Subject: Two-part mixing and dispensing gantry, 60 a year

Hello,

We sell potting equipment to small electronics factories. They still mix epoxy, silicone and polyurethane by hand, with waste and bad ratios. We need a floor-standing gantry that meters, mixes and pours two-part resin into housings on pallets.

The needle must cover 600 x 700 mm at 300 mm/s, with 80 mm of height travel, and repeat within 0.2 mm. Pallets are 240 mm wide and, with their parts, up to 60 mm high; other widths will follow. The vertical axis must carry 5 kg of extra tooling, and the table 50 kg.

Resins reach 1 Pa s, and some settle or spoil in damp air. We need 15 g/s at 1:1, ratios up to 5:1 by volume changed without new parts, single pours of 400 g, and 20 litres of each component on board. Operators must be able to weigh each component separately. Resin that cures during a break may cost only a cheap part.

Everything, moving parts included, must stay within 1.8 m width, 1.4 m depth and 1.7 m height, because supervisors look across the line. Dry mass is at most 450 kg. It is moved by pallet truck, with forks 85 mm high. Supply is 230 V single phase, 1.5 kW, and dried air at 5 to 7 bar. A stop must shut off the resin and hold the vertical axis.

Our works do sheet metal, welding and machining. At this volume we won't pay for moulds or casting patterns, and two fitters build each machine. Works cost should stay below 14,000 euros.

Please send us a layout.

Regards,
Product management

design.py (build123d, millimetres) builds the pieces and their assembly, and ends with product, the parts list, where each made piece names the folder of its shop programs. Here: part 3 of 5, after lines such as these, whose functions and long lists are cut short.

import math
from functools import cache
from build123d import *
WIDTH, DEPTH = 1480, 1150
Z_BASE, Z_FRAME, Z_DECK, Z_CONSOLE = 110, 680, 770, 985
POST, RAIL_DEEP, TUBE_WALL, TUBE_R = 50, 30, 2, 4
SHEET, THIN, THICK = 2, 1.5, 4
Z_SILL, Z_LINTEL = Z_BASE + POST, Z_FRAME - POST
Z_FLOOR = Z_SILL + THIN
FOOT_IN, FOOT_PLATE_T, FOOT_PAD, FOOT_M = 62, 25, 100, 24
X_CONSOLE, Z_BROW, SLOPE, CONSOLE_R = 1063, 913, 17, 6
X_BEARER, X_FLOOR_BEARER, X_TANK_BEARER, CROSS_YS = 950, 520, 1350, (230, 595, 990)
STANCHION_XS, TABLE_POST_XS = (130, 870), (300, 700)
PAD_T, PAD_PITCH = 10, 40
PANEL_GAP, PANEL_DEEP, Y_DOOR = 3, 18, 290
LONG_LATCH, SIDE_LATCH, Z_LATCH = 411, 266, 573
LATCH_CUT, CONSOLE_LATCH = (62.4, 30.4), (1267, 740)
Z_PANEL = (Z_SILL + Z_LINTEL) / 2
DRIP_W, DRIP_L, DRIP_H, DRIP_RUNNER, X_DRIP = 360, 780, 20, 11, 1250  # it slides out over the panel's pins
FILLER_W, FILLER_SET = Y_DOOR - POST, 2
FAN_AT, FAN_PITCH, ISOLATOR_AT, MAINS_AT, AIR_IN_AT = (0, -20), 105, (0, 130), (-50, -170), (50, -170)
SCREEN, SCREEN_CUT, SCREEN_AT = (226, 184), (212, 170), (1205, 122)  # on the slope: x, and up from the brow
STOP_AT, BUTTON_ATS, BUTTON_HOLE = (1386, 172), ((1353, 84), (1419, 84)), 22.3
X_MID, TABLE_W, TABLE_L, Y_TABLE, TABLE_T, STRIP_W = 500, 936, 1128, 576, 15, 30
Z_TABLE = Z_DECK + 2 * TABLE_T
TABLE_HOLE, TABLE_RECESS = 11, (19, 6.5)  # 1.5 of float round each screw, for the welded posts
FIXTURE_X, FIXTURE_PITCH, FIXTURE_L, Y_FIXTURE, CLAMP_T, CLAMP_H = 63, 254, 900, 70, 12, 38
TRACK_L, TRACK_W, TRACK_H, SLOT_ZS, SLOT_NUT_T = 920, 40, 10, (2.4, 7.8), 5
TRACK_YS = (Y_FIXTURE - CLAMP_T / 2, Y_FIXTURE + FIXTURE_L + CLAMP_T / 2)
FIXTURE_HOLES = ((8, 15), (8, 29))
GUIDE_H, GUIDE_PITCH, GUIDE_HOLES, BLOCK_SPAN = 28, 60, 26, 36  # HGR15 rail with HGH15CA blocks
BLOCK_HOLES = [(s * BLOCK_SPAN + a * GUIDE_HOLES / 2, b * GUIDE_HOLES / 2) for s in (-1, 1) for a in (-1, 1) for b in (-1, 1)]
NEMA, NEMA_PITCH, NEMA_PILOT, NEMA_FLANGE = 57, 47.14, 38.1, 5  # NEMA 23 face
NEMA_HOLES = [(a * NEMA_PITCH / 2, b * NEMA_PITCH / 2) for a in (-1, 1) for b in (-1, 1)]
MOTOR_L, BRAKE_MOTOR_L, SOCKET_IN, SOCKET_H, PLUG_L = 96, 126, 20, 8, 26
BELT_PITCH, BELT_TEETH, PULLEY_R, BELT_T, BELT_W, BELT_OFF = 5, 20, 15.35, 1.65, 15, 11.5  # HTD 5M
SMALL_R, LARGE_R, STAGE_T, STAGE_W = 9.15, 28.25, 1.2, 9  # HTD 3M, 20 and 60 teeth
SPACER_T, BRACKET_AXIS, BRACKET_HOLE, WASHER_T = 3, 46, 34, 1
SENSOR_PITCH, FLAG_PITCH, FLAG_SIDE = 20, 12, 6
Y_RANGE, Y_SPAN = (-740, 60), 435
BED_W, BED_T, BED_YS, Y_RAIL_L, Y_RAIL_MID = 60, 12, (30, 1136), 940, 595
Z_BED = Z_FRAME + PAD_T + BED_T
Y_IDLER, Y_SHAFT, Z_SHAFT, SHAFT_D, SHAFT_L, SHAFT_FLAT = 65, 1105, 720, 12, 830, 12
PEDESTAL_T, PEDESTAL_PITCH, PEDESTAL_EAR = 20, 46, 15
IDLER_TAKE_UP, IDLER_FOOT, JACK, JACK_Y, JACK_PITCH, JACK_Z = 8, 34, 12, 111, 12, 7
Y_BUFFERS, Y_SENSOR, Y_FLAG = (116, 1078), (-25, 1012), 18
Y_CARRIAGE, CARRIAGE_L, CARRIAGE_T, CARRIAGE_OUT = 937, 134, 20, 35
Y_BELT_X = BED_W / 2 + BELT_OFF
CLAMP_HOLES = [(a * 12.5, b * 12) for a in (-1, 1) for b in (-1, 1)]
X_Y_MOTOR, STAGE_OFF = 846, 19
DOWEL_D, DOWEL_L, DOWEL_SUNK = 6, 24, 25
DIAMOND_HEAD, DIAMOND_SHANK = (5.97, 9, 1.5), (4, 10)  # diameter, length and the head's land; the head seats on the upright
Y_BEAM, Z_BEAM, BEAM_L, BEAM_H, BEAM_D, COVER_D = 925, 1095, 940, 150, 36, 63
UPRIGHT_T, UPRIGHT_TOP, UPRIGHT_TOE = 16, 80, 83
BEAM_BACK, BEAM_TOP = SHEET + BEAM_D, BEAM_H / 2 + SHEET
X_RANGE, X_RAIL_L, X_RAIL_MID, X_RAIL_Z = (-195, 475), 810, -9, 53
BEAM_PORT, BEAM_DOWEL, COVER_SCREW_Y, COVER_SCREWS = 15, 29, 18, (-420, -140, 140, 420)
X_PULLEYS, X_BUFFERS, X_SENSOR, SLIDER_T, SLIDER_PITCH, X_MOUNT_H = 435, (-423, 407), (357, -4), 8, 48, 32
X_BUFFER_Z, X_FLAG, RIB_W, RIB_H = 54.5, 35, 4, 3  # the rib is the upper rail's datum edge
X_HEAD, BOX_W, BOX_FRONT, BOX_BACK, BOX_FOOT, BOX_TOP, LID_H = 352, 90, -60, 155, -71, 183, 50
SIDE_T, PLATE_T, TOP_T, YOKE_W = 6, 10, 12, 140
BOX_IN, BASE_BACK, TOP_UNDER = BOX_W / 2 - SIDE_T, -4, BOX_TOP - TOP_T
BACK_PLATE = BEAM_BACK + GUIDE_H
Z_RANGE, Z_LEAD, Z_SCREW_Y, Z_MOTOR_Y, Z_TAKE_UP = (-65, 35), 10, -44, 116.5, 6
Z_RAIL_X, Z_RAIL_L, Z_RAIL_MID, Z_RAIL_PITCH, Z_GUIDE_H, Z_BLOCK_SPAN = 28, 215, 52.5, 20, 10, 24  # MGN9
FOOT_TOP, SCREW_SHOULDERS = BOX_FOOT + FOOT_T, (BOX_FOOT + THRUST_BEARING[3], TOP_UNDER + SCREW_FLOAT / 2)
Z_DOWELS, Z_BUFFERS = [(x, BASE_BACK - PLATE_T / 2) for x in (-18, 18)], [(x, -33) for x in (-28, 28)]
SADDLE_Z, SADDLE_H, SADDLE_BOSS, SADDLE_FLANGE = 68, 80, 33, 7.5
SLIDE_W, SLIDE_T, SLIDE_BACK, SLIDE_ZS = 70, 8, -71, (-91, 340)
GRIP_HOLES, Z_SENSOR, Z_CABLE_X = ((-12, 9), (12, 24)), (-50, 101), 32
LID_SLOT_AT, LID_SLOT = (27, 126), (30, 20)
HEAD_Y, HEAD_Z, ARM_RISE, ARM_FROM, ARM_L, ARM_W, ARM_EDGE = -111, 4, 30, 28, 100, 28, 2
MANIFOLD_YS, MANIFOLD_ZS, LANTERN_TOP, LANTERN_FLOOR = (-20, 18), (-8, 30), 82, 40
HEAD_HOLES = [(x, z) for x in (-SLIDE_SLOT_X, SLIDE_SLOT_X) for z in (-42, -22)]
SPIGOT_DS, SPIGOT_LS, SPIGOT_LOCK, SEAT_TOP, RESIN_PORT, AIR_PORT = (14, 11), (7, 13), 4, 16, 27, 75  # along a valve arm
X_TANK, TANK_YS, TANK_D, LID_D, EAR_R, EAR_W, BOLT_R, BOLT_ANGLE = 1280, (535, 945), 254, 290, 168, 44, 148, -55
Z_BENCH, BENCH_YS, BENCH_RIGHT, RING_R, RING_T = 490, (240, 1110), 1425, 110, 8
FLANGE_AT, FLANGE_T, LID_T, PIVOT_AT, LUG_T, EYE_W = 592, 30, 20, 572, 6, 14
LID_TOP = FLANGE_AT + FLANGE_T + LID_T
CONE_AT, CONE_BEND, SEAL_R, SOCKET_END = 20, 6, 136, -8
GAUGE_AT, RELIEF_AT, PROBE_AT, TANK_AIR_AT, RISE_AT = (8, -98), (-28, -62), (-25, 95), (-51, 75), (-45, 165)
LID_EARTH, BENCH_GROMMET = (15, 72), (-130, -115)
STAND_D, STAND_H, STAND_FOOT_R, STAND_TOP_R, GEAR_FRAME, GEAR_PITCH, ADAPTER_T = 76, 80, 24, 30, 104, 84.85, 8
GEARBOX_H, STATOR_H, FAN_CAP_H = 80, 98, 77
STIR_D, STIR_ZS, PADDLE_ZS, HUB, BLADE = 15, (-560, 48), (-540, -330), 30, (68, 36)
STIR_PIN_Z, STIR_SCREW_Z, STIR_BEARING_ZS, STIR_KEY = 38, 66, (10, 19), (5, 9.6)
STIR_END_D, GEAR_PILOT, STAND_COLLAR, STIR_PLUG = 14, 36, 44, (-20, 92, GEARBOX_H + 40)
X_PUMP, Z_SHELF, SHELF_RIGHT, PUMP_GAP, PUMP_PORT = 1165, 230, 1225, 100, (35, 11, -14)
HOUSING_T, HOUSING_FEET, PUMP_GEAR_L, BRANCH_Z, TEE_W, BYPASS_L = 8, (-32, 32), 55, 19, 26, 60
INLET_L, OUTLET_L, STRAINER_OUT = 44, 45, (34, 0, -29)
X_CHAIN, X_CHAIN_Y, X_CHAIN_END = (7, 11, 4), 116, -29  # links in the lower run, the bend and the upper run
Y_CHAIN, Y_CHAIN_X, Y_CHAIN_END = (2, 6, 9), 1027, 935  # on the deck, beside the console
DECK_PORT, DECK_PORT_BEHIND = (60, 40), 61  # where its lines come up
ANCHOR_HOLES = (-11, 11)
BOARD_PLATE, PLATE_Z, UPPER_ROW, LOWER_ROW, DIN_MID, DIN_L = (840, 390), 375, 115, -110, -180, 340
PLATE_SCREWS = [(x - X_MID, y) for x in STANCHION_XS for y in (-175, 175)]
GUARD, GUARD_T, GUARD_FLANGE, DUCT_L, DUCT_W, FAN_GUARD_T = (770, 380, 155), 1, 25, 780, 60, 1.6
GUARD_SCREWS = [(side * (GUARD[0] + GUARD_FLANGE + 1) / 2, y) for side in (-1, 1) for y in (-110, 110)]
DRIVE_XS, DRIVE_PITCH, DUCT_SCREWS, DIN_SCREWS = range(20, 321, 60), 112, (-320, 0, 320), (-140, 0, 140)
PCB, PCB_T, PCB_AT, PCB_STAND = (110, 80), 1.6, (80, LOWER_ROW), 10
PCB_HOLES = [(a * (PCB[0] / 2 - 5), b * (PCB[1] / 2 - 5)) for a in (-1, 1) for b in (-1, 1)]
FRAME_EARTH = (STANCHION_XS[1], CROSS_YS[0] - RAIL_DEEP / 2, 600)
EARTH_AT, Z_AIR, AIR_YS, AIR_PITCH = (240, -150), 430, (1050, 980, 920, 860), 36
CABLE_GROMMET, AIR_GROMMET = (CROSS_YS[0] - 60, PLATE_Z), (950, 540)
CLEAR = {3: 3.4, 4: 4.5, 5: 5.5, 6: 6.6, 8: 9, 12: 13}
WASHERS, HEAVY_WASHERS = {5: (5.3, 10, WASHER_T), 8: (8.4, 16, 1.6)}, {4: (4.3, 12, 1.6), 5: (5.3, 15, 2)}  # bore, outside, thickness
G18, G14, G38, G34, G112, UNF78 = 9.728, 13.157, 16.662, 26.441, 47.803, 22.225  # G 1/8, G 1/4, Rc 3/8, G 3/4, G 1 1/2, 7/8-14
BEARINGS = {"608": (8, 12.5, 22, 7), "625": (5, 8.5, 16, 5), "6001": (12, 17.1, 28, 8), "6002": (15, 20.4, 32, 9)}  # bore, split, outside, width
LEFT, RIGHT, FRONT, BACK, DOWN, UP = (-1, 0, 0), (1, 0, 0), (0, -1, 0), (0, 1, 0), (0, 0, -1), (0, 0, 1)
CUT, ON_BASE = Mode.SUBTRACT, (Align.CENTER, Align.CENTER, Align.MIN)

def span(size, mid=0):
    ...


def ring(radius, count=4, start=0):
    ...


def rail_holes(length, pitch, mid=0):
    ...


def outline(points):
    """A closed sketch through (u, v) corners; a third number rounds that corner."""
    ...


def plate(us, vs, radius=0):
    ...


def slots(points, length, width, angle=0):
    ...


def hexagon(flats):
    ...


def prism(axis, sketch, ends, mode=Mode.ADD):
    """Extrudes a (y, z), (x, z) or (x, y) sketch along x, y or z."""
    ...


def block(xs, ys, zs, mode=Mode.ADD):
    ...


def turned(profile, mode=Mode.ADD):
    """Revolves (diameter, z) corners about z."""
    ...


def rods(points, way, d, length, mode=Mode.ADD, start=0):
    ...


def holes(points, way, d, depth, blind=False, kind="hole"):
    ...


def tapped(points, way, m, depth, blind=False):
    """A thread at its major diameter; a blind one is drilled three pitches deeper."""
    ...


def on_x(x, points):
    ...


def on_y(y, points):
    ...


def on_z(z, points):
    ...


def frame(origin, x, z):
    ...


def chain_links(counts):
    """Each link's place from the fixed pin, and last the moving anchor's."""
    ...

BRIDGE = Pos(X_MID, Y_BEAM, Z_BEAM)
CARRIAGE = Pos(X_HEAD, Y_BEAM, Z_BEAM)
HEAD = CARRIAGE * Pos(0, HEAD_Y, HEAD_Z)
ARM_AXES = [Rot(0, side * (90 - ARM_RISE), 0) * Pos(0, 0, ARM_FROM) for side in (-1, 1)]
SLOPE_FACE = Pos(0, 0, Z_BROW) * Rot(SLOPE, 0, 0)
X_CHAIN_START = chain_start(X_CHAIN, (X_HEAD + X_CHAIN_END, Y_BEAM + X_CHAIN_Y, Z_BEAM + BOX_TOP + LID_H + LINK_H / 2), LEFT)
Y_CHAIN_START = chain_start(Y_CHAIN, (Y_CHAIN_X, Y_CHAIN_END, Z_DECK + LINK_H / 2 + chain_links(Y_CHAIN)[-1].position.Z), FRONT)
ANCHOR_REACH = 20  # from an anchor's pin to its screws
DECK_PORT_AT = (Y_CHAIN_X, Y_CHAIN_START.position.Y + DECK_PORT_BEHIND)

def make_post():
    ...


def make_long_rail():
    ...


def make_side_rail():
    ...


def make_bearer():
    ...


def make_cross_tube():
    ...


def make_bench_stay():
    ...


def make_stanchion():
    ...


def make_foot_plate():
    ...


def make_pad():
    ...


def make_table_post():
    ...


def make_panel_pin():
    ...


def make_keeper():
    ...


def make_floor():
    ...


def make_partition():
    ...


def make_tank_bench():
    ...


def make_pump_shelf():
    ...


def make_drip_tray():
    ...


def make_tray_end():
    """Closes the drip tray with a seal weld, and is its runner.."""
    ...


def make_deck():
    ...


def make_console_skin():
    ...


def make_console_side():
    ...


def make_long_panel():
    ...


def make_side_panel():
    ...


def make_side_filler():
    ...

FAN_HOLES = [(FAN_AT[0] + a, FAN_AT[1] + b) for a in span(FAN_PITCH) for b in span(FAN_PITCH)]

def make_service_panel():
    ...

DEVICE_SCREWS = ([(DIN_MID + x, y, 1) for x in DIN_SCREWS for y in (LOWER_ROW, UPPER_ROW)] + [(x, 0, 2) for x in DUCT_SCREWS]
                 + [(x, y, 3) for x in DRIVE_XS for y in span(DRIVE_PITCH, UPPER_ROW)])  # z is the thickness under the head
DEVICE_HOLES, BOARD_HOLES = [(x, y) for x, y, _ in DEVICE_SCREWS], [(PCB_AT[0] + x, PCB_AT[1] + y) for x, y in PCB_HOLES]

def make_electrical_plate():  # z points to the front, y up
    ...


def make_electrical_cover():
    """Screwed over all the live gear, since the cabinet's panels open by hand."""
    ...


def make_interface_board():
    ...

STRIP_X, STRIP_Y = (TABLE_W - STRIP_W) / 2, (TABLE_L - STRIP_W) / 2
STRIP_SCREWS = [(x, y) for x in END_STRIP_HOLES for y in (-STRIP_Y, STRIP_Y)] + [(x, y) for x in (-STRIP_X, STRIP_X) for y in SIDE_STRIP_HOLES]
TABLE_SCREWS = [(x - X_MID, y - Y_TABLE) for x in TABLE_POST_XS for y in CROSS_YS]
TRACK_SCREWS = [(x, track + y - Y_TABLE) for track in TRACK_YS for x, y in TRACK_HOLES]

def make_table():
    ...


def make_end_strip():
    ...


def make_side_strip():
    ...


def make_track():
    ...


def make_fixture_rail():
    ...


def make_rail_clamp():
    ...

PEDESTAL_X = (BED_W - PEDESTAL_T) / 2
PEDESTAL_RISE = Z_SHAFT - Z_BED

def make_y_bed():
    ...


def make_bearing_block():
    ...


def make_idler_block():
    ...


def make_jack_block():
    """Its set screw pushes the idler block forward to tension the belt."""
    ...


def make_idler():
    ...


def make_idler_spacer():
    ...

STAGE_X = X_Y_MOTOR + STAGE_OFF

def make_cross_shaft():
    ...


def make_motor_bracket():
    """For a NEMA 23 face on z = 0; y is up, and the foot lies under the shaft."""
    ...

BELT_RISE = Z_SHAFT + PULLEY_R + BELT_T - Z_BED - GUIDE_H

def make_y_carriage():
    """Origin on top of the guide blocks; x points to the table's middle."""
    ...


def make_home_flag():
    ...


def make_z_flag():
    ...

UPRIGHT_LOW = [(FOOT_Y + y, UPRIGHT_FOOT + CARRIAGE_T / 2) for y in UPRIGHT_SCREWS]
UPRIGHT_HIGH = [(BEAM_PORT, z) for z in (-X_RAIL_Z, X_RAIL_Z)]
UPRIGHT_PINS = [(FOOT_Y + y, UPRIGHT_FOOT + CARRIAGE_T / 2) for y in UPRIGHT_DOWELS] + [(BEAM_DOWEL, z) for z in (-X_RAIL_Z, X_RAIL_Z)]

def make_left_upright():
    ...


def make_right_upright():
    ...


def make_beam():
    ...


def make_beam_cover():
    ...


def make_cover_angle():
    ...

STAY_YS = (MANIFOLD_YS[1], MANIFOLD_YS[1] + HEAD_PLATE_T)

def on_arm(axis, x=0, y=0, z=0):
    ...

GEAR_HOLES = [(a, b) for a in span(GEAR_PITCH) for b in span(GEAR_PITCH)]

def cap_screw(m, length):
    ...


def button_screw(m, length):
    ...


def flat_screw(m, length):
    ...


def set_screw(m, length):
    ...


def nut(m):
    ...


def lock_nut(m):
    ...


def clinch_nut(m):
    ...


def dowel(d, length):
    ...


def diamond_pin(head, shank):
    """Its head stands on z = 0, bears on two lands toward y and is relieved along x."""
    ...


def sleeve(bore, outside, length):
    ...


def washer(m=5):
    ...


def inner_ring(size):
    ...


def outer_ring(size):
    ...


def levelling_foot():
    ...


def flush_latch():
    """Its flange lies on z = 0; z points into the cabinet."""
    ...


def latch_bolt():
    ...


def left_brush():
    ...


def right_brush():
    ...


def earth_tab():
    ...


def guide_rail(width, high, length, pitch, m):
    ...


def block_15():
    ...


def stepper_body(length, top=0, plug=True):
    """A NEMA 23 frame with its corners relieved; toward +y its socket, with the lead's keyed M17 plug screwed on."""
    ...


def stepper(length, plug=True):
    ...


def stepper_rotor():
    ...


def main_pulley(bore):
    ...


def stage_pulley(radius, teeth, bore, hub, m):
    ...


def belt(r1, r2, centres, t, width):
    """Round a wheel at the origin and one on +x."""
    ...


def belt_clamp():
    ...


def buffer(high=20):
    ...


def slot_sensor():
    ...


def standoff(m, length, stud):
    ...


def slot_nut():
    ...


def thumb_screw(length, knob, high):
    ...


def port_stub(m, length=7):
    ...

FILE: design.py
def gearmotor():
    stator, cap = GEARBOX_H + STATOR_H, GEARBOX_H + STATOR_H + FAN_CAP_H
    with BuildPart() as case:
        prism("z", plate(span(GEAR_FRAME), span(GEAR_FRAME), 14), (stator, cap))
        fillet(case.edges().group_by(Axis.Z)[-1], 7)
        prism("z", outline([(a * p, b * q) for a, b, p, q in ((1, 1, 46, 32), (1, 1, 32, 46), (-1, 1, 32, 46), (-1, 1, 46, 32), (-1, -1, 46, 32), (-1, -1, 32, 46), (1, -1, 32, 46), (1, -1, 46, 32))]), (GEARBOX_H, stator))
        prism("z", plate(span(GEAR_FRAME), span(GEAR_FRAME), 3), (0, GEARBOX_H - 6))
        prism("z", plate(span(GEAR_FRAME - 4), span(GEAR_FRAME - 4), 3), (GEARBOX_H - 6, GEARBOX_H))
        rods([(0, 0, 0)], DOWN, GEAR_PILOT, 5)
        block((-30, 10), (46, 62), (GEARBOX_H + 20, GEARBOX_H + 60))  # terminal box
        rods([STIR_PLUG], FRONT, 24, STIR_PLUG[1] - 62)  # the lead's plug, which must be pulled before the lid can be lifted
        holes([(0, 0, -5)], UP, STIR_D + 0.1, 45)
        holes([(0, 0, 12)], UP, 61, 18)
        tapped(on_z(0, GEAR_HOLES), UP, 6, 14)
    return case.part


def gearmotor_shaft():
    with BuildPart() as shaft:
        turned([(0, -36), (STIR_D - 1, -36), (STIR_D, -35.5), (STIR_D, 12.1), (60, 12.1), (60, 29.9), (0, 29.9)])
        block((0, 9.4), span(5), (-35, -12))
    return shaft.part


def ball_valve():
    with BuildPart() as valve:
        rods([(0, 0, 0)], UP, G34, 13)
        prism("z", hexagon(36), (-60, 0))
        rods([(0, 0, -30)], RIGHT, 14, 32)
        block((29, 33), (-12, 70), span(18, -30))
        holes([(0, 0, 13)], DOWN, 19, 73)
        tapped([(0, 0, -60)], UP, G34, 15)
    return valve.part


def strainer():
    with BuildPart() as body:
        turned([(0, 13), (G34, 13), (G34, 0), (36, 0), (36, -46), (40, -46), (40, -70), (22, -76), (0, -76)])
        rods([STRAINER_OUT], LEFT, 24, STRAINER_OUT[0])
        holes([(0, 0, 13)], DOWN, 19, 80)
        holes([STRAINER_OUT], LEFT, 12, STRAINER_OUT[0])
    return body.part


PUMP_FITTING = 8  # how far a fitting's thread stands in a port


def gear_pump():
    """The mounting face is z = 0, the shaft points to +z, and y is up."""
    half, up, mid = PUMP_PORT
    with BuildPart() as pump:
        prism("z", outline([(-half, -34), (half, -34), (half, 36), (half - 16, 54), (16 - half, 54), (-half, 36)]), (2 * mid, 0))
        rods([(0, up, 2 * mid)], DOWN, 69, 12)
        rods([(0, up, 2 * mid - 12)], DOWN, 68, 18)
        rods([(x, up + y, 2 * mid - 30) for x, y in ring(26, start=45)], DOWN, 10, 6)
        turned([(0, 0), (38, 0), (38, 14), (30, 14), (30, 18), (37, 18), (37, 30), (0, 30)])
        holes([(0, 0, 30)], DOWN, 12.1, 80)
        holes([(0, 0, 2 * mid)], DOWN, 24.1, 12)
        holes([(-half, up, mid)], RIGHT, 4, 2 * half)
        for side, way in ((-1, RIGHT), (1, LEFT)):
            tapped([(side * half, up, mid)], way, G38, 12)
        tapped(on_z(0, NEMA_HOLES), DOWN, 5, 10)
    return pump.part


def pump_shaft():
    gear = 2 * PUMP_PORT[2]
    with BuildPart() as shaft:
        turned([(0, -49), (12, -49), (12, gear - 11.95), (24, gear - 11.95), (24, gear - 0.05), (12, gear - 0.05), (12, 56), (0, 56)])
        block(span(4), (0, 7.5), (38, 54))
    return shaft.part


def pump_drive():
    with BuildPart() as case:
        prism("z", plate(span(60), span(60), 4), (-12, 0))
        rods([(0, 0, 0)], DOWN, 60, PUMP_GEAR_L)
        rods([(0, 0, 0)], UP, NEMA_PILOT, 2)
        stepper_body(MOTOR_L, -PUMP_GEAR_L)
        holes([(0, 0, 2)], DOWN, 12.1, 24)
        holes([(0, 0, -22)], DOWN, 41, 14)
        tapped(on_z(0, NEMA_HOLES), DOWN, 5, 10)
    return case.part


def pump_drive_shaft():
    with BuildPart() as shaft:
        turned([(0, -35.9), (40, -35.9), (40, -22.1), (12, -22.1), (12, 32), (0, 32)])
        block(span(4), (0, 7.5), (14, 30))
    return shaft.part


JAW_ZS, JAW_SCREWS = (40, 84), (47, 77)


HOUSING_HOLES = [(x, HOUSING_T - BRACKET_AXIS, z) for x in HOUSING_FEET for z in span(PAD_PITCH, PUMP_GAP / 2)]


def bell_housing():
    """One bore takes the pilots of pump and drive, and guards their coupling."""
    with BuildPart() as housing:
        rods([(0, 0, 0)], UP, 50, PUMP_GAP)
        for zs in ((0, HOUSING_T), (PUMP_GAP - HOUSING_T, PUMP_GAP)):
            prism("z", plate(span(60), span(60), 4), zs)
            holes(on_z(zs[0], NEMA_HOLES), UP, CLEAR[5], HOUSING_T)
        block(span(16), (-BRACKET_AXIS, 0), span(60, PUMP_GAP / 2))
        prism("y", plate(span(84), span(60, PUMP_GAP / 2), 5), (-BRACKET_AXIS, HOUSING_T - BRACKET_AXIS))
        holes([(0, 0, 0)], UP, NEMA_PILOT + 0.04, PUMP_GAP)
        holes(HOUSING_HOLES, FRONT, CLEAR[6], HOUSING_T)
        holes([(0, 25, z) for z in JAW_SCREWS], FRONT, 7, 8)
    return housing.part


def jaw_coupling():
    with BuildPart() as coupling:
        turned([(12, JAW_ZS[0]), (30, JAW_ZS[0]), (30, 56), (27, 56), (27, 68), (30, 68), (30, JAW_ZS[1]), (12, JAW_ZS[1])])
        block(span(4), (0, 7.8), JAW_ZS, CUT)
        tapped([(0, 15, z) for z in JAW_SCREWS], FRONT, 5, 8)
    return coupling.part


def hose_tail():
    """Its branch takes the bypass valve's return."""
    with BuildPart() as tail:
        port_stub(G38, PUMP_FITTING)
        rods([(0, 0, 5)], UP, 22, INLET_L - 5)
        rods([(0, 0, BRANCH_Z)], RIGHT, 14, TEE_W)
        holes([(0, 0, INLET_L)], DOWN, 11, INLET_L + PUMP_FITTING)
        holes([(0, 0, BRANCH_Z)], RIGHT, 8, TEE_W)
    return tail.part


def sensor_tee():
    with BuildPart() as tee:
        port_stub(G38, PUMP_FITTING)
        block(span(TEE_W), span(TEE_W), span(28, BRANCH_Z))
        rods([(0, 0, 0)], UP, 14, OUTLET_L)
        rods([(0, 0, BRANCH_Z)], BACK, 22, 58)
        holes([(0, 0, OUTLET_L)], DOWN, 8, OUTLET_L + PUMP_FITTING)
        tapped([(-TEE_W / 2, 0, BRANCH_Z)], RIGHT, G14, 10)
    return tee.part


def bypass_valve():
    with BuildPart() as valve:
        port_stub(G14, PUMP_FITTING)
        prism("z", hexagon(22), (5, BYPASS_L - 14))
        rods([(0, 0, 5)], UP, 14, BYPASS_L - 5)
        holes([(0, 0, -PUMP_FITTING)], UP, 7, 20)
        holes([(0, 0, BYPASS_L)], DOWN, 8, 20)
    return valve.part


def screen():
    with BuildPart() as panel_pc:
        prism("z", plate(*map(span, SCREEN), 4), (0, 6))
        chamfer(panel_pc.edges().group_by(Axis.Z)[-1], 1.5)
        prism("z", plate(span(SCREEN[0] - 22), span(SCREEN[1] - 26), 1), (5.5, 6), CUT)
        prism("z", plate(span(SCREEN_CUT[0] - 1), span(SCREEN_CUT[1] - 1), 2), (-36, 0))
        for side in (-1, 1):
            edge = side * (SCREEN_CUT[0] / 2 - 1)
            prism("y", outline([(edge, -SHEET), (edge + side * 1.7, -SHEET), (edge, -10)]), span(100))
    return panel_pc.part


def push_button():
    with BuildPart() as button:  # for a 22.3 hole
        turned([(0, -45), (20, -45), (20, -14), (22, -14), (22, 0), (44, 0), (44, 3), (41, 5), (34, 5), (34, 4), (32, 4), (32, 7), (28, 8), (0, 8.5)])
    return button.part


def stop_switch():
    with BuildPart() as switch:
        turned([(0, -50), (20, -50), (20, -16), (22, -16), (22, 0), (36, 0), (36, 15), (0, 15)])
    return switch.part


def stop_mushroom():
    with BuildPart() as knob:
        turned([(0, 15), (44, 15), (47, 17), (47, 28, 5), (0, 31)])
    return knob.part


def isolator():
    with BuildPart() as switch:
        turned([(0, -14), (48, -14), (48, 0), (22, 0), (22, 16), (20, 16), (20, 55), (0, 55)])
        block(span(10), span(44), (-30, -14))
    return switch.part


def bulkhead(bore):
    with BuildPart() as gland:
        prism("z", hexagon(24), (-6, 0))
        turned([(0, -24), (16, -24), (22, -18), (22, -6), (20, -6), (20, 14), (0, 14)])
        holes([(0, 0, 14)], DOWN, bore, 38)
    return gland.part


def ring_nut(m):
    with BuildPart() as thin:
        prism("z", hexagon(m + 6), (0, 5))
        holes([(0, 0, 0)], UP, m, 5)
    return thin.part


def oval_grommet():
    with BuildPart() as eyelet:
        for grow, zs, mode in ((3, (0, 1.5), Mode.ADD), (0, (-SHEET, 0), Mode.ADD), (1.4, (-SHEET - 2, -SHEET), Mode.ADD), (-2.4, (-SHEET - 2, 1.5), CUT)):
            prism("z", slots([(0, 0)], *(size + grow for size in LID_SLOT), 90), zs, mode)
    return eyelet.part


def deck_grommet():
    with BuildPart() as eyelet:
        for grow, zs, mode in ((3, (0, 1.5), Mode.ADD), (0, (-SHEET, 0), Mode.ADD), (1.4, (-SHEET - 2, -SHEET), Mode.ADD), (-2.4, (-SHEET - 2, 1.5), CUT)):
            prism("z", plate(*(span(size + grow) for size in DECK_PORT), 3 + grow / 2), zs, mode)
    return eyelet.part

def grommet(hole, t=SHEET):
    with BuildPart() as eyelet:
        turned([(hole - 5, -t - 2), (hole + 1.4, -t - 2), (hole + 1.4, -t), (hole, -t), (hole, 0), (hole + 6, 0), (hole + 6, 2), (hole - 5, 2)])
    return eyelet.part


def fan():
    with BuildPart() as case:
        prism("z", plate(span(120), span(120), 6), (0, 25))
        holes([(0, 0, 0)], UP, 114, 25)
        rods([(0, 0, 3)], UP, 42, 22)
        for angle in range(0, 180, 45):
            with Locations(Pos(0, 0, 15) * Rot(0, 0, angle)):
                Box(116, 3, 16)
        holes([(x - FAN_AT[0], y - FAN_AT[1], 0) for x, y in FAN_HOLES], UP, CLEAR[4], 25)
    return case.part


def fan_guard():
    with BuildPart() as guard:
        with BuildSketch():
            for radius in range(55, 10, -8):
                Circle(radius + FAN_GUARD_T / 2)
                Circle(radius - FAN_GUARD_T / 2, mode=CUT)
            for angle in (45, 135):
                Rectangle(FAN_PITCH * math.sqrt(2), 2 * FAN_GUARD_T, rotation=angle)
            with GridLocations(FAN_PITCH, FAN_PITCH, 2, 2):
                Circle(4.5)
                Circle(CLEAR[4] / 2, mode=CUT)
        extrude(amount=FAN_GUARD_T)
    return guard.part


def din_rail():
    half = [(13.5, 0), (13.5, 6.5), (17.5, 6.5), (17.5, 7.5), (12.5, 7.5), (12.5, 1)]
    with BuildPart() as rail:  # EN 60715, 35 x 7.5
        prism("x", outline(half + [(-y, z) for y, z in half[::-1]]), span(DIN_L))
        holes([(x, 0, 0) for x in DIN_SCREWS], UP, CLEAR[4], 1)
    return rail.part


def din_device(width, high, deep):
    """A case that clips on the 35 rail, with a ledge for its terminals above and below."""
    with BuildPart() as case:
        block(span(width), span(high), (3, 0.65 * deep))
        block(span(width), span(0.6 * high), (3, deep))
        block(span(width), span(33.6), (3, 7.5), CUT)
        block(span(width), span(35.1), (6.5, 7.5), CUT)
    return case.part


def ring_lug():
    with BuildPart() as lug:
        prism("z", slots([(0, 6)], 22, 10, 90), (0, 0.8))
        rods([(0, 9, 2.6)], BACK, 4.6, 8)
        holes([(0, 0, 0)], UP, 5.3, 0.8)
    return lug.part


def stepper_drive():
    with BuildPart() as drive:
        block(span(34), span(DRIVE_PITCH + 12), (0, 3))
        block(span(34), span(100), (0, 76))
        for z in range(12, 60, 10):
            block((-17, -9), span(100), (z, z + 5), CUT)
        holes([(0, y, 0) for y in span(DRIVE_PITCH)], UP, CLEAR[4], 3)
    return drive.part


def wire_duct():
    with BuildPart() as duct:
        block(span(DUCT_L), span(DUCT_W), (0, DUCT_W))
        block(span(DUCT_L), span(DUCT_W - 4), (2, DUCT_W), CUT)
        with Locations((0, 0, 36)):
            with GridLocations(20, 0, 37, 1):
                Box(13, DUCT_W, 52, mode=CUT)
        holes([(x, 0, 0) for x in DUCT_SCREWS], UP, CLEAR[4], 2)
    return duct.part


def air_unit(width, drop, bowl):
    """Hangs under its bracket on z = 0; y is up."""
    with BuildPart() as unit:
        block(span(AIR_PITCH + 12), (-45, 8), (0, 2))
        block(span(width), (-50, -10), (0, 44))
        rods([(0, -50, 24)], FRONT, bowl, drop)
        holes([(x, 0, 0) for x in span(AIR_PITCH)], UP, CLEAR[4], 2)
    return unit.part


# ---------------------------------------------------------------- where the pieces stand

CORNERS = [Pos(x, y, 0) * Rot(0, 0, 90 * k) for k, (x, y) in enumerate(((0, 0), (WIDTH, 0), (WIDTH, DEPTH), (0, DEPTH)))]
RAIL_ZS = (Z_BASE + POST / 2, Z_FRAME - POST / 2)
LONG_DOORS = [corner * frame((WIDTH / 2, 0, Z_PANEL), LEFT, BACK) for corner in CORNERS[::2]]
SIDE_DOORS = [corner * frame(((Y_DOOR + DEPTH - POST) / 2, 0, Z_PANEL), LEFT, BACK) for corner in CORNERS[1::2]]
FILLER, SERVICE = (corner * frame((POST + FILLER_W / 2, FILLER_SET, Z_PANEL), LEFT, BACK) for corner in CORNERS[1::2])
LATCHES = [door * Pos(x, Z_LATCH - Z_PANEL, 0) for doors, reach in ((LONG_DOORS, LONG_LATCH), (SIDE_DOORS, SIDE_LATCH)) for door in doors for x in (-reach, reach)]
DOOR_WAYS = (FRONT, BACK, RIGHT, LEFT)
DRIP_TRAY = Pos(X_DRIP, (Y_DOOR + DEPTH - POST) / 2, Z_FLOOR + DRIP_RUNNER)
PLATE = frame((X_MID, CROSS_YS[0] - RAIL_DEEP / 2 - SHEET, PLATE_Z), RIGHT, FRONT)
BOARD = PLATE * Pos(*PCB_AT, PCB_STAND)
AIR_UNITS = [frame((X_CONSOLE - SHEET, y, Z_AIR), FRONT, LEFT) for y in AIR_YS]
TABLE = Pos(X_MID, Y_TABLE, Z_TABLE)
FIXTURES = [Pos(FIXTURE_X + k * FIXTURE_PITCH, 0, Z_TABLE + TRACK_H) for k in range(4)]
CLAMPS = [fixture * Pos(0, y, 0) for y in TRACK_YS for fixture in FIXTURES]

BEDS = [Pos(X_MID + side * Y_SPAN, 0, Z_BED) for side in (-1, 1)]
INWARD = [Rot(0, 0, 0), Rot(0, 0, 180)]
Y_CARRIAGES = [bed * Pos(0, Y_CARRIAGE, GUIDE_H) * turn for bed, turn in zip(BEDS, INWARD)]
SHAFT_BLOCKS, IDLER_BLOCKS = ([bed * Pos(0, y, PEDESTAL_RISE) * turn * Pos(BED_W / 2, 0, 0) for bed, turn in zip(BEDS, INWARD)] for y in (Y_SHAFT, Y_IDLER))
AXLE = frame((0, 0, 0), UP, RIGHT)
JACKS = [bed * Pos(-side * PEDESTAL_X, JACK_Y, 0) for bed, side in zip(BEDS, (-1, 1))]
Y_PULLEYS = [housing * AXLE for housing in SHAFT_BLOCKS]
SLIDER = BRIDGE * frame((-X_PULLEYS, BEAM_BACK + SLIDER_T, 0), LEFT, BACK)
IDLERS = [housing * AXLE for housing in IDLER_BLOCKS] + [SLIDER]
Y_BRACKET = frame((X_Y_MOTOR, CROSS_YS[2], Z_FRAME + PAD_T + BRACKET_AXIS), BACK, RIGHT)
Y_MOTOR = Y_BRACKET * Rot(0, 0, 90)
ON_MOTOR = Pos(0, 0, STAGE_OFF + 6) * Rot(180, 0, 0)  # a 3M pulley, hub toward its motor
LARGE_PULLEY = frame((STAGE_X + 6, Y_SHAFT, Z_SHAFT), UP, LEFT)
STAGE_RUN = Vector(0, CROSS_YS[2] - Y_SHAFT, Y_BRACKET.position.Z - Z_SHAFT)

X_PULLEY = BRIDGE * frame((X_PULLEYS, BEAM_BACK + SLIDER_T, 0), DOWN, BACK)
X_MOTOR = BRIDGE * frame((X_PULLEYS, BEAM_BACK + X_MOUNT_H, 0), DOWN, FRONT)
Z_MOTOR = CARRIAGE * Pos(0, Z_MOTOR_Y, TOP_UNDER)
Z_SCREW = CARRIAGE * Pos(0, Z_SCREW_Y, 0)
STAGE_PULLEYS = [Y_MOTOR * ON_MOTOR, Z_MOTOR * ON_MOTOR, Z_SCREW * Pos(0, 0, BOX_TOP + 1)]
Z_BEARINGS, Z_THRUST = [Z_SCREW * Pos(0, 0, SCREW_SHOULDERS[1])], Z_SCREW * Pos(0, 0, BOX_FOOT)
BEARING_CAPS = [CARRIAGE * Pos(0, 0, z) for z in (BOX_FOOT, TOP_UNDER)]
SENSORS = [BEDS[0] * frame((*Y_SENSOR, 0), BACK, UP), BRIDGE * frame((X_SENSOR[0], BEAM_BACK, X_SENSOR[1]), RIGHT, BACK), CARRIAGE * frame((BOX_IN, *Z_SENSOR), UP, LEFT)]
FLAGS = [Y_CARRIAGES[0] * frame((Y_SENSOR[0], Y_FLAG, 0), FRONT, DOWN), CARRIAGE * frame((X_FLAG, BACK_PLATE, X_SENSOR[1]), RIGHT, FRONT),
         CARRIAGE * frame((SADDLE_BOSS / 2, Z_SENSOR[0], SADDLE_Z), UP, RIGHT)]
RISER = Pos(Y_CHAIN_X, Y_BEAM, Z_BEAM)
X_LINKS, Y_LINKS = [X_CHAIN_START * link for link in chain_links(X_CHAIN)], [Y_CHAIN_START * link for link in chain_links(Y_CHAIN)]
FIXED_ANCHORS, MOVING_ANCHORS = [Y_CHAIN_START, X_CHAIN_START], [Y_LINKS[-1], X_LINKS[-1] * Rot(180, 0, 0)]

ARMS = [HEAD * axis for axis in ARM_AXES]
MIXER_MOTOR = HEAD * frame((0, 0, LANTERN_TOP), RIGHT, DOWN)
RESIN_ELBOWS = [HEAD * frame(on_arm(axis, y=ARM_W / 2, z=RESIN_PORT), LEFT, BACK) for axis in ARM_AXES]
AIR_ELBOWS = [HEAD * frame(on_arm(axis, y=-ARM_W / 2, z=AIR_PORT), RIGHT, FRONT) for axis in ARM_AXES]

TANK_BENCH = Pos(X_TANK, 0, Z_BENCH)
TANKS = [TANK_BENCH * Pos(0, y, 0) for y in TANK_YS]
LIDS = [tank * Pos(0, 0, LID_TOP) for tank in TANKS]
GEARMOTORS = [lid * Pos(0, 0, STAND_H + ADAPTER_T) for lid in LIDS]
PIVOTS = [tank * Rot(0, 0, BOLT_ANGLE + 90 * k) * Pos(BOLT_R, 0, PIVOT_AT) for tank in TANKS for k in range(4)]
EYE_TURNS = (75, 80, 75, 165)
HUBS = [lid * Pos(0, 0, z) for lid in LIDS for z in PADDLE_ZS]
STRAINERS = [tank * Pos(0, 0, SOCKET_END - 60) for tank in TANKS]
PUMPS = [frame((X_PUMP, y + PUMP_PORT[2], Z_SHELF + BRACKET_AXIS), RIGHT, FRONT) for y in TANK_YS]
PUMP_DRIVES = [pump * Pos(0, 0, PUMP_GAP) * Rot(0, 180, 0) for pump in PUMPS]
PUMP_INLETS, PUMP_OUTLETS = ([pump * Pos(side * PUMP_PORT[0], *PUMP_PORT[1:]) * Rot(0, 90 * side, 0) for pump in PUMPS] for side in (1, -1))
BYPASSES = [outlet * frame((-TEE_W / 2, 0, BRANCH_Z), UP, LEFT) for outlet in PUMP_OUTLETS]

PUMP_PADS = [Pos(X_PUMP + x, y + PUMP_PORT[2] - PUMP_GAP / 2, Z_SHELF - PAD_T) * Rot(0, 0, 90) for y in TANK_YS for x in HOUSING_FEET]
EARTHS = [PLATE * Pos(*EARTH_AT, 0), *(lid * Pos(*LID_EARTH, 0) for lid in LIDS)]
PANEL_TABS, KEEPER_TABS = ([latch * Pos(*at) for latch in LATCHES[::2]] for at in ((70, 0, THIN), (0, 30, RAIL_DEEP + SHEET)))

# Name, x on the plate, row, case, grams, what it is
DIN_DEVICES = [
    ("Breaker", -320, UPPER_ROW, (36, 86, 72), 240, "circuit breaker 2-pole C10 230 V"),
    ("Contactor", -260, UPPER_ROW, (45, 78, 86), 350, "contactor 9 A, coil 24 V, with mirror contact"),
    ("Drive supply", -180, UPPER_ROW, (110, 125, 150), 2470, "power supply 230 V to 48 V 20 A 960 W"),
    ("Control supply", -100, UPPER_ROW, (40, 124, 113), 600, "power supply 230 V to 24 V 5 A 120 W"),
    ("Drive fuses", -40, UPPER_ROW, (50, 70, 90), 170, "fuse block, six ways of 6.3 A slow-blow, 48 V"),
    ("Terminal strip", -320, LOWER_ROW, (50, 60, 70), 190, "two-level terminal strip 16-way with earth terminals and fuse"),
    ("Stirrer relays", -260, LOWER_ROW, (45, 90, 100), 320, "two solid-state relays 230 V 5 A"),
    ("Safety relay", -220, LOWER_ROW, (22, 98, 114), 200, "two-channel safety relay 24 V, monitored reset, three contacts and a status output"),
    ("Controller", -130, LOWER_ROW, (150, 90, 80), 700, "PLC with six-axis motion card 24 V 12 W")]
DIN = {name: (case, PLATE * Pos(x, y, 0)) for name, x, y, case, _, _ in DIN_DEVICES}

COUNT, STANDARD = {}, {}


def copies(name, part, places):
    COUNT[name] = len(places)
    if part.label:
        STANDARD[name] = part.label
    return [place * part for place in places]


def driven(datums, points, way, sunk=0):
    """Places for screws that go in along way at these points of each datum."""
    return [datum * Location(Plane(Vector(p) + Vector(way) * sunk, z_dir=-Vector(way))) for datum in datums for p in points]


def from_both(datums, reach, points, sunk=0):
    return driven(datums, on_x(-reach, points), RIGHT, sunk) + driven(datums, on_x(reach, points), LEFT, sunk)


def moved(datums, *offset):
    return [datum * Pos(*offset) for datum in datums]


def anchor_fixings(z, way):
    return [place for anchors, side in ((FIXED_ANCHORS, -1), (MOVING_ANCHORS, 1)) for place in driven(anchors, [(side * ANCHOR_REACH, y, z) for y in ANCHOR_HOLES], way)]


PEDESTAL_SCREWS = [(-PEDESTAL_T / 2, y, PEDESTAL_EAR - PEDESTAL_RISE) for y in span(PEDESTAL_PITCH)]
Y_RAILS = [bed * frame((0, Y_RAIL_MID, 0), BACK, UP) for bed in BEDS]
X_RAILS = [BRIDGE * frame((X_RAIL_MID, BEAM_BACK, z), RIGHT, BACK) for z in (-X_RAIL_Z, X_RAIL_Z)]
Z_RAILS = [CARRIAGE * frame((x, BASE_BACK - PLATE_T, Z_RAIL_MID), UP, FRONT) for x in (-Z_RAIL_X, Z_RAIL_X)]
Y_BLOCKS = [rail * Pos(Y_CARRIAGE - Y_RAIL_MID + a, 0, 0) for rail in Y_RAILS for a in (-BLOCK_SPAN, BLOCK_SPAN)]
X_BLOCKS = [rail * Pos(X_HEAD - X_MID - X_RAIL_MID + a, 0, 0) for rail in X_RAILS for a in (-BLOCK_SPAN, BLOCK_SPAN)]
Z_BLOCKS = [rail * Pos(SADDLE_Z - Z_RAIL_MID + a, 0, 0) for rail in Z_RAILS for a in (-Z_BLOCK_SPAN, Z_BLOCK_SPAN)]
IDLER_BEARINGS = [idler * Pos(0, 0, z) for idler in IDLERS for z in (SPACER_T, 2 * SPACER_T + 7)]
SHAFT_BEARINGS = moved(Y_PULLEYS, 0, 0, -BEARINGS["6001"][3])
STIR_BEARINGS = [lid * Pos(0, 0, z) for lid in LIDS for z in STIR_BEARING_ZS]
SPINDLE_BEARING = [HEAD * Pos(0, 0, LANTERN_FLOOR - BEARINGS["625"][3])]
CLAMP_FIXINGS = driven(Y_CARRIAGES, [(Y_BELT_X + x, y, CARRIAGE_T) for x, y in CLAMP_HOLES], DOWN)
TABLE_FIXINGS = driven([TABLE], on_z(0, TABLE_SCREWS), DOWN, TABLE_RECESS[1])
HEAD_NUTS = driven([HEAD], on_y(STAY_YS[1] + SLIDE_T, HEAD_HOLES), FRONT)
SLOPE_PARTS = [SLOPE_FACE * Pos(*at, 0) for at in (STOP_AT, *BUTTON_ATS)]
OUTER = BEAM_L / 2 + UPRIGHT_T
# Uprights, Z foot and Z top: at each face a dowel locates, and a diamond pin, relieved along the line to that dowel, clocks
DIAMOND_PINS = [BRIDGE * frame((side * BEAM_L / 2, *at), line, (-side, 0, 0)) for side in (-1, 1) for at, line in zip(UPRIGHT_PINS[::2], (BACK, UP))]
Z_PINS = [[CARRIAGE * frame((*at, z), RIGHT, way) for z, way in ((FOOT_TOP, DOWN), (TOP_UNDER, UP))] for at in Z_DOWELS]

if __name__ == "__main__":
    assembly = Compound(children=[
        *copies("Foot plate", make_foot_plate(), moved(CORNERS, 0, 0, Z_BASE)),  # Foot plate
        *copies("Post", make_post(), moved(CORNERS, POST / 2, POST / 2, Z_BASE + FOOT_PLATE_T)),  # Post
        *copies("Long rail", make_long_rail(), [c * Pos(POST, RAIL_DEEP / 2, z) for z in RAIL_ZS for c in CORNERS[::2]]),  # Long rail
        *copies("Side rail", make_side_rail(), [c * Pos(POST, RAIL_DEEP / 2, z) for z in RAIL_ZS for c in CORNERS[1::2]]),  # Side rail
        *copies("Bearer", make_bearer(), [Pos(x, RAIL_DEEP, z) * Rot(0, 0, 90) for z, first in zip(RAIL_ZS, (X_FLOOR_BEARER, X_BEARER)) for x in (first, X_CONSOLE + RAIL_DEEP / 2)] + [Pos(X_TANK_BEARER, RAIL_DEEP, RAIL_ZS[0]) * Rot(0, 0, 90)]),  # Bearer
        *copies("Cross tube", make_cross_tube(), [Pos(RAIL_DEEP, y, RAIL_ZS[1]) for y in CROSS_YS]),  # Cross tube
        *copies("Stanchion", make_stanchion(), [Pos(x, CROSS_YS[0], Z_FLOOR) for x in STANCHION_XS]),  # Stanchion
        *copies("Pad", make_pad(), [bed * Pos(0, y, -BED_T - PAD_T) for bed in BEDS for y in CROSS_YS] + [Pos(X_Y_MOTOR + BRACKET_HOLE, CROSS_YS[2], Z_FRAME) * Rot(0, 0, 90)] + PUMP_PADS),  # Pad
        *copies("Table post", make_table_post(), [Pos(x, y, Z_FRAME) for x in TABLE_POST_XS for y in CROSS_YS]),  # Table post
        *copies("Panel pin", make_panel_pin(), [latch * frame((0, Z_SILL - Z_LATCH, PANEL_DEEP - 7), RIGHT, BACK) for latch in LATCHES]),  # Panel pin
        *copies("Keeper", make_keeper(), [latch * frame((0, 0, RAIL_DEEP), LEFT, BACK) for latch in LATCHES]),  # Keeper
        Pos(0, 0, Z_SILL) * make_floor(),  # Floor-1
        Pos(X_CONSOLE, 0, 0) * make_partition(),  # Partition-1
        TANK_BENCH * make_tank_bench(),  # Tank bench-1
        Pos(BENCH_RIGHT - RAIL_DEEP / 2, BENCH_YS[0] + 2 * THICK, Z_BENCH - THICK - POST / 2) * Rot(0, 0, 90) * make_bench_stay(),  # Bench stay-1
        Pos(X_PUMP, 0, Z_SHELF - PAD_T) * make_pump_shelf(),  # Pump shelf-1
        FILLER * make_side_filler(),  # Side filler-1
        SERVICE * make_service_panel(),  # Service panel-1
        *copies("Console side", make_console_side(), [Pos(x, 0, 0) for x in (X_CONSOLE, WIDTH - SHEET)]),  # Console side
        Pos(0, 0, 0) * make_console_skin(),  # Console skin-1
        Pos(0, 0, Z_FRAME) * make_deck(),  # Deck-1
        Pos(0, 0, Z_DECK) * left_brush(),  # Left brush-1
        Pos(0, 0, Z_DECK) * right_brush(),  # Right brush-1
        Pos(*DECK_PORT_AT, Z_DECK) * deck_grommet(),  # Deck grommet-1
        *copies("Earth tab", earth_tab(), PANEL_TABS + KEEPER_TABS + [frame(FRAME_EARTH, RIGHT, FRONT)]),  # Earth tab
        *copies("Levelling foot", levelling_foot(), moved(CORNERS, FOOT_IN, FOOT_IN, 0)),  # Levelling foot
        *copies("Foot nut", nut(FOOT_M), moved(CORNERS, FOOT_IN, FOOT_IN, 46)),  # Foot nut
        *copies("Long panel", make_long_panel(), LONG_DOORS),  # Long panel
        *copies("Side panel", make_side_panel(), SIDE_DOORS),  # Side panel
        *copies("Latch", flush_latch(), LATCHES + [frame((CONSOLE_LATCH[0], 0, CONSOLE_LATCH[1]), LEFT, BACK)]),  # Latch
        *copies("Latch bolt", latch_bolt(), LATCHES),  # Latch bolt
        DRIP_TRAY * make_drip_tray(),  # Drip tray-1
        *copies("Tray end", make_tray_end(), [DRIP_TRAY * Pos(0, y, 0) for y in span(DRIP_L - SHEET)]),  # Tray end

        SLOPE_FACE * Pos(*SCREEN_AT, 0) * screen(),  # Touch screen-1
        SLOPE_PARTS[0] * sleeve(22.3, 75, 1.5),  # Stop collar-1
        SLOPE_PARTS[0] * Pos(0, 0, 1.5) * stop_switch(),  # Stop switch-1
        SLOPE_PARTS[0] * Pos(0, 0, 1.5) * stop_mushroom(),  # Stop mushroom-1
        SLOPE_PARTS[1] * push_button(),  # Reset button-1
        SLOPE_PARTS[2] * push_button(),  # Start button-1
        *copies("Button nut", ring_nut(22), moved(SLOPE_PARTS, 0, 0, -SHEET - 5) + [SERVICE * Pos(*ISOLATOR_AT, SHEET)]),  # Button nut
        SERVICE * Pos(*ISOLATOR_AT, 0) * isolator(),  # Isolator-1
        SERVICE * Pos(*MAINS_AT, 0) * bulkhead(9.2),  # Mains gland-1
        SERVICE * Pos(*AIR_IN_AT, 0) * bulkhead(8.2),  # Air inlet-1
        *copies("Gland nut", ring_nut(20), [SERVICE * Pos(*at, SHEET) for at in (MAINS_AT, AIR_IN_AT)]),  # Gland nut
        SERVICE * Pos(*FAN_AT, SHEET) * fan(),  # Fan-1
        SERVICE * Pos(*FAN_AT, SHEET + 25) * fan_guard(),  # Fan guard-1
        *copies("Fan screw", button_screw(4, 35), driven([SERVICE], on_z(0, FAN_HOLES), UP)),  # Fan screw
        *copies("Fan nut", nut(4), driven([SERVICE], on_z(SHEET + 25 + FAN_GUARD_T, FAN_HOLES), DOWN)),  # Fan nut
        TANK_BENCH * frame((BENCH_GROMMET[0], BENCH_YS[0], BENCH_GROMMET[1]), RIGHT, FRONT) * grommet(60, THICK),  # Bench grommet-1
        frame((X_CONSOLE, *CABLE_GROMMET), BACK, RIGHT) * grommet(60),  # Large grommet-1
        *copies("Grommet", grommet(25), [frame((X_CONSOLE, *at), BACK, RIGHT) for at in (AIR_GROMMET, *((y, Z_SHELF + BRACKET_AXIS + PUMP_PORT[1]) for y in TANK_YS))] + moved(TANKS, *RISE_AT, Z_CONSOLE - Z_BENCH)),  # Grommet
        AIR_UNITS[0] * air_unit(40, 80, 36),  # Filter regulator-1
        *copies("Tank regulator", air_unit(36, 34, 28), AIR_UNITS[1:3]),  # Tank regulator
        AIR_UNITS[3] * air_unit(22, 46, 21),  # Solenoid valve-1
        *copies("Air unit screw", button_screw(4, 6), driven(AIR_UNITS, [(x, 0, 2) for x in span(AIR_PITCH)], DOWN)),  # Air unit screw
        *copies("Air unit nut", clinch_nut(4), driven(AIR_UNITS, [(x, 0, -SHEET) for x in span(AIR_PITCH)], UP)),  # Air unit nut

        PLATE * make_electrical_plate(),  # Electrical plate-1
        *copies("Plate screw", button_screw(5, 12), driven([PLATE], on_z(0, PLATE_SCREWS), DOWN)),  # Plate screw
        *copies("Device nut", clinch_nut(4), driven([PLATE], on_z(-SHEET, DEVICE_HOLES + GUARD_SCREWS), UP)),  # Device nut
        *copies("Board nut", clinch_nut(3), driven([PLATE], on_z(-SHEET, BOARD_HOLES), UP)),  # Board nut
        *copies("Earth washer", sleeve(5.3, 10, 0.8), EARTHS),  # Earth washer
        *copies("Earth lug", ring_lug(), moved(EARTHS, 0, 0, 0.8)),  # Earth lug
        *copies("Earth screw", button_screw(5, 12), moved(EARTHS, 0, 0, 1.6)),  # Earth screw
        *copies("Earth nut", nut(5), driven([PLATE], on_z(-SHEET, [EARTH_AT]), UP)),  # Earth nut
        *copies("DIN rail", din_rail(), [PLATE * Pos(DIN_MID, y, 0) for y in (LOWER_ROW, UPPER_ROW)]),  # DIN rail
        PLATE * wire_duct(),  # Wire duct-1
        *copies("Stepper drive", stepper_drive(), [PLATE * Pos(x, UPPER_ROW, 0) for x in DRIVE_XS]),  # Stepper drive
        *copies("Device screw", button_screw(4, 8), driven([PLATE], DEVICE_SCREWS, DOWN)),  # Device screw
        DIN["Breaker"][1] * din_device(*DIN["Breaker"][0]),  # Breaker-1
        DIN["Contactor"][1] * din_device(*DIN["Contactor"][0]),  # Contactor-1
        DIN["Drive supply"][1] * din_device(*DIN["Drive supply"][0]),  # Drive supply-1
        DIN["Control supply"][1] * din_device(*DIN["Control supply"][0]),  # Control supply-1
        DIN["Drive fuses"][1] * din_device(*DIN["Drive fuses"][0]),  # Drive fuses-1
        DIN["Terminal strip"][1] * din_device(*DIN["Terminal strip"][0]),  # Terminal strip-1
        DIN["Stirrer relays"][1] * din_device(*DIN["Stirrer relays"][0]),  # Stirrer relays-1
        DIN["Safety relay"][1] * din_device(*DIN["Safety relay"][0]),  # Safety relay-1
        DIN["Controller"][1] * din_device(*DIN["Controller"][0]),  # Controller-1
        *copies("Board standoff", standoff(3, PCB_STAND, 5), [BOARD * Pos(*at, -PCB_STAND) for at in PCB_HOLES]),  # Board standoff
        BOARD * make_interface_board(),  # Interface board-1
        *copies("Board screw", button_screw(3, 6), driven([BOARD], on_z(PCB_T, PCB_HOLES), DOWN)),  # Board screw
        PLATE * make_electrical_cover(),  # Electrical cover-1
        *copies("Electrical cover screw", button_screw(4, 8), driven([PLATE], on_z(GUARD_T, GUARD_SCREWS), DOWN)),  # Electrical cover screw

        TABLE * make_table(),  # Table-1
        *copies("End strip", make_end_strip(), [TABLE * Pos(0, y, -2 * TABLE_T) for y in (-STRIP_Y, STRIP_Y)]),  # End strip
        *copies("Side strip", make_side_strip(), [TABLE * Pos(x, 0, -2 * TABLE_T) * Rot(0, 0, 90) for x in (-STRIP_X, STRIP_X)]),  # Side strip
        *copies("Strip screw", cap_screw(5, 16), driven([TABLE], on_z(-2 * TABLE_T, STRIP_SCREWS), UP, 5.4)),  # Strip screw
        *copies("Table washer", washer(8), TABLE_FIXINGS),  # Table washer
        *copies("Table screw", button_screw(8, 25), moved(TABLE_FIXINGS, 0, 0, WASHERS[8][2])),  # Table screw
        *copies("Track", make_track(), [Pos(X_MID, y, Z_TABLE) for y in TRACK_YS]),  # Track
        *copies("Track screw", flat_screw(4, 16), driven([TABLE], on_z(TRACK_H, TRACK_SCREWS), DOWN)),  # Track screw
        *copies("Slot nut", slot_nut(), moved(CLAMPS, 0, 0, SLOT_ZS[1] - TRACK_H)),  # Slot nut
        *copies("Fixture rail", make_fixture_rail(), moved(FIXTURES, 0, Y_FIXTURE, 0)),  # Fixture rail
        *copies("Rail clamp", make_rail_clamp(), CLAMPS),  # Rail clamp
        *copies("Rail clamp screw", button_screw(4, 20), driven(CLAMPS[:4], on_y(-CLAMP_T / 2, FIXTURE_HOLES), BACK) + driven(CLAMPS[4:], on_y(CLAMP_T / 2, FIXTURE_HOLES), FRONT)),  # Rail clamp screw
        *copies("Thumb screw", thumb_screw(45, 18, 12), moved(CLAMPS, 0, 0, CLAMP_H)),  # Thumb screw

        *copies("Y bed", make_y_bed(), BEDS),  # Y bed
        *copies("Bed screw", cap_screw(6, 14), driven(BEDS, [(x, y, 0) for x in span(PAD_PITCH) for y in CROSS_YS], DOWN, 6.4)),  # Bed screw
        *copies("Y rail", guide_rail(15, 15, Y_RAIL_L, GUIDE_PITCH, 4), Y_RAILS),  # Y rail
        *copies("Y rail screw", cap_screw(4, 20), driven(Y_RAILS, [(x, 0, 15) for x in rail_holes(Y_RAIL_L, GUIDE_PITCH)], DOWN, 5.3)),  # Y rail screw
        *copies("Y block", block_15(), Y_BLOCKS),  # Y block
        *copies("Buffer", buffer(), [bed * Pos(0, y, 0) for bed in BEDS for y in Y_BUFFERS] + driven([BRIDGE], [(x, BEAM_BACK, X_BUFFER_Z) for x in X_BUFFERS], FRONT) + driven([CARRIAGE], on_z(TOP_UNDER, Z_BUFFERS), UP)),  # Buffer
        *copies("Bearing block", make_bearing_block(), SHAFT_BLOCKS),  # Bearing block
        *copies("Idler block", make_idler_block(), IDLER_BLOCKS),  # Idler block
        *copies("Pedestal screw", cap_screw(5, 25), driven(SHAFT_BLOCKS, PEDESTAL_SCREWS, DOWN) + driven(IDLER_BLOCKS, PEDESTAL_SCREWS, DOWN, -WASHER_T)),  # Pedestal screw
        *copies("Pedestal washer", washer(), driven(IDLER_BLOCKS, PEDESTAL_SCREWS, DOWN)),  # Pedestal washer
        *copies("Jack block", make_jack_block(), JACKS),  # Jack block
        *copies("Jack block screw", cap_screw(4, 20), driven(JACKS, [(x, 0, JACK) for x in span(JACK_PITCH)], DOWN)),  # Jack block screw
        *copies("Jack screw", set_screw(4, 20), driven(JACKS, [(0, Y_IDLER + IDLER_FOOT + 20 - JACK_Y, JACK_Z)], FRONT)),  # Jack screw
        *copies("Shaft bearing outer", outer_ring("6001"), SHAFT_BEARINGS),  # Shaft bearing outer
        *copies("Shaft bearing inner", inner_ring("6001"), SHAFT_BEARINGS),  # Shaft bearing inner
        Pos(X_MID, Y_SHAFT, Z_SHAFT) * make_cross_shaft(),  # Cross shaft-1
        *copies("Y pulley", main_pulley(SHAFT_D), Y_PULLEYS),  # Y pulley
        LARGE_PULLEY * stage_pulley(LARGE_R, 60, SHAFT_D, 28, 5),  # Large pulley-1
        *copies("Large pulley screw", set_screw(5, 8), driven([LARGE_PULLEY], [(13.5, 0, 16)], LEFT)),  # Large pulley screw
        *copies("Pulley screw", set_screw(4, 8), driven(Y_PULLEYS, [(13.5, 0, BELT_OFF)], LEFT) + driven([X_PULLEY], [(11.5, 0, BELT_OFF)], LEFT)),  # Pulley screw
        *copies("Small pulley", stage_pulley(SMALL_R, 20, 8, 18, 4), STAGE_PULLEYS),  # Small pulley
        *copies("Small pulley screw", set_screw(4, 5), driven(STAGE_PULLEYS, [(8.5, 0, 16)], LEFT)),  # Small pulley screw

        Y_BRACKET * make_motor_bracket(),  # Motor bracket-1
        *copies("Bracket screw", cap_screw(6, 12), driven([Y_BRACKET], [(x, THICK - BRACKET_AXIS, BRACKET_HOLE) for x in span(PAD_PITCH)], FRONT)),  # Bracket screw
        *copies("Axis motor", stepper(MOTOR_L), [Y_MOTOR, X_MOTOR]),  # Axis motor
        *copies("Axis rotor", stepper_rotor(), [Y_MOTOR, X_MOTOR]),  # Axis rotor
        *copies("Y motor screw", cap_screw(5, 16), driven([Y_MOTOR], on_z(-NEMA_FLANGE, NEMA_HOLES), UP)),  # Y motor screw
        *copies("Y motor nut", lock_nut(5), [Y_MOTOR * Pos(*at, THICK) for at in NEMA_HOLES]),  # Y motor nut
        frame((STAGE_X, Y_SHAFT, Z_SHAFT), STAGE_RUN, RIGHT) * belt(LARGE_R, SMALL_R, STAGE_RUN.length, STAGE_T, STAGE_W),  # Y stage belt-1
        *copies("Y belt", belt(PULLEY_R, PULLEY_R, Y_SHAFT - Y_IDLER, BELT_T, BELT_W), [frame((idler * Pos(0, 0, BELT_OFF)).position, BACK, RIGHT) for idler in IDLERS[:2]]),  # Y belt
        *copies("Idler", make_idler(), moved(IDLERS, 0, 0, BELT_OFF)),  # Idler
        *copies("Idler bearing outer", outer_ring("608"), IDLER_BEARINGS),  # Idler bearing outer
        *copies("Idler bearing inner", inner_ring("608"), IDLER_BEARINGS),  # Idler bearing inner
        *copies("Idler spacer", make_idler_spacer(), [idler * Pos(0, 0, k * (SPACER_T + 7)) for idler in IDLERS for k in range(3)]),  # Idler spacer
        *copies("Y idler axle", cap_screw(8, 40), moved(IDLERS[:2], 0, 0, 2 * BELT_OFF)),  # Y idler axle
        *copies("Home sensor", slot_sensor(), SENSORS),  # Home sensor
        *copies("Sensor screw", button_screw(3, 10), driven(SENSORS, [(x, 0, 4) for x in span(SENSOR_PITCH)], DOWN)),  # Sensor screw
        *copies("Home flag", make_home_flag(), FLAGS[:2]),  # Home flag
        FLAGS[2] * make_z_flag(),  # Z flag-1
        *copies("Flag screw", button_screw(3, 6), driven(FLAGS, [(x, FLAG_SIDE, THIN) for x in span(FLAG_PITCH)], DOWN)),  # Flag screw

        *copies("Y carriage", make_y_carriage(), Y_CARRIAGES),  # Y carriage
        *copies("Y block screw", cap_screw(4, 16), driven(Y_CARRIAGES, [(x, y, CARRIAGE_T) for y, x in BLOCK_HOLES], DOWN, 8)),  # Y block screw
        *copies("Belt clamp", belt_clamp(), moved(Y_CARRIAGES, Y_BELT_X, 0, BELT_RISE)),  # Belt clamp
        *copies("Belt clamp washer", sleeve(*HEAVY_WASHERS[4]), CLAMP_FIXINGS),  # Belt clamp washer
        *copies("Belt clamp screw", cap_screw(4, 20), moved(CLAMP_FIXINGS, 0, 0, HEAVY_WASHERS[4][2])),  # Belt clamp screw
        BRIDGE * Pos(-BEAM_L / 2, 0, 0) * make_left_upright(),  # Left upright-1
        BRIDGE * Pos(BEAM_L / 2, 0, 0) * make_right_upright(),  # Right upright-1
        *copies("Upright screw", cap_screw(6, 20), from_both([BRIDGE], OUTER, UPRIGHT_LOW, 6.4)),  # Upright screw
        *copies("Beam screw", cap_screw(8, 25), from_both([BRIDGE], OUTER, UPRIGHT_HIGH, 8.4)),  # Beam screw
        *copies("Dowel", dowel(DOWEL_D, DOWEL_L), from_both([BRIDGE], OUTER, UPRIGHT_PINS[1::2], DOWEL_SUNK)),  # Dowel
        *copies("Diamond pin", diamond_pin(DIAMOND_HEAD, DIAMOND_SHANK), DIAMOND_PINS),  # Diamond pin
        BRIDGE * make_beam(),  # Beam-1
        BRIDGE * make_beam_cover(),  # Beam cover-1
        *copies("Cover angle", make_cover_angle(), [BRIDGE * Rot(0, turn, 0) for turn in (0, 180)]),  # Cover angle
        *copies("Cover screw", button_screw(4, 6), driven([BRIDGE], [(x, COVER_SCREW_Y, BEAM_TOP) for x in COVER_SCREWS], DOWN) + driven([BRIDGE], [(x, COVER_SCREW_Y, -BEAM_TOP) for x in COVER_SCREWS], UP)),  # Cover screw
        *copies("X rail", guide_rail(15, 15, X_RAIL_L, GUIDE_PITCH, 4), X_RAILS),  # X rail
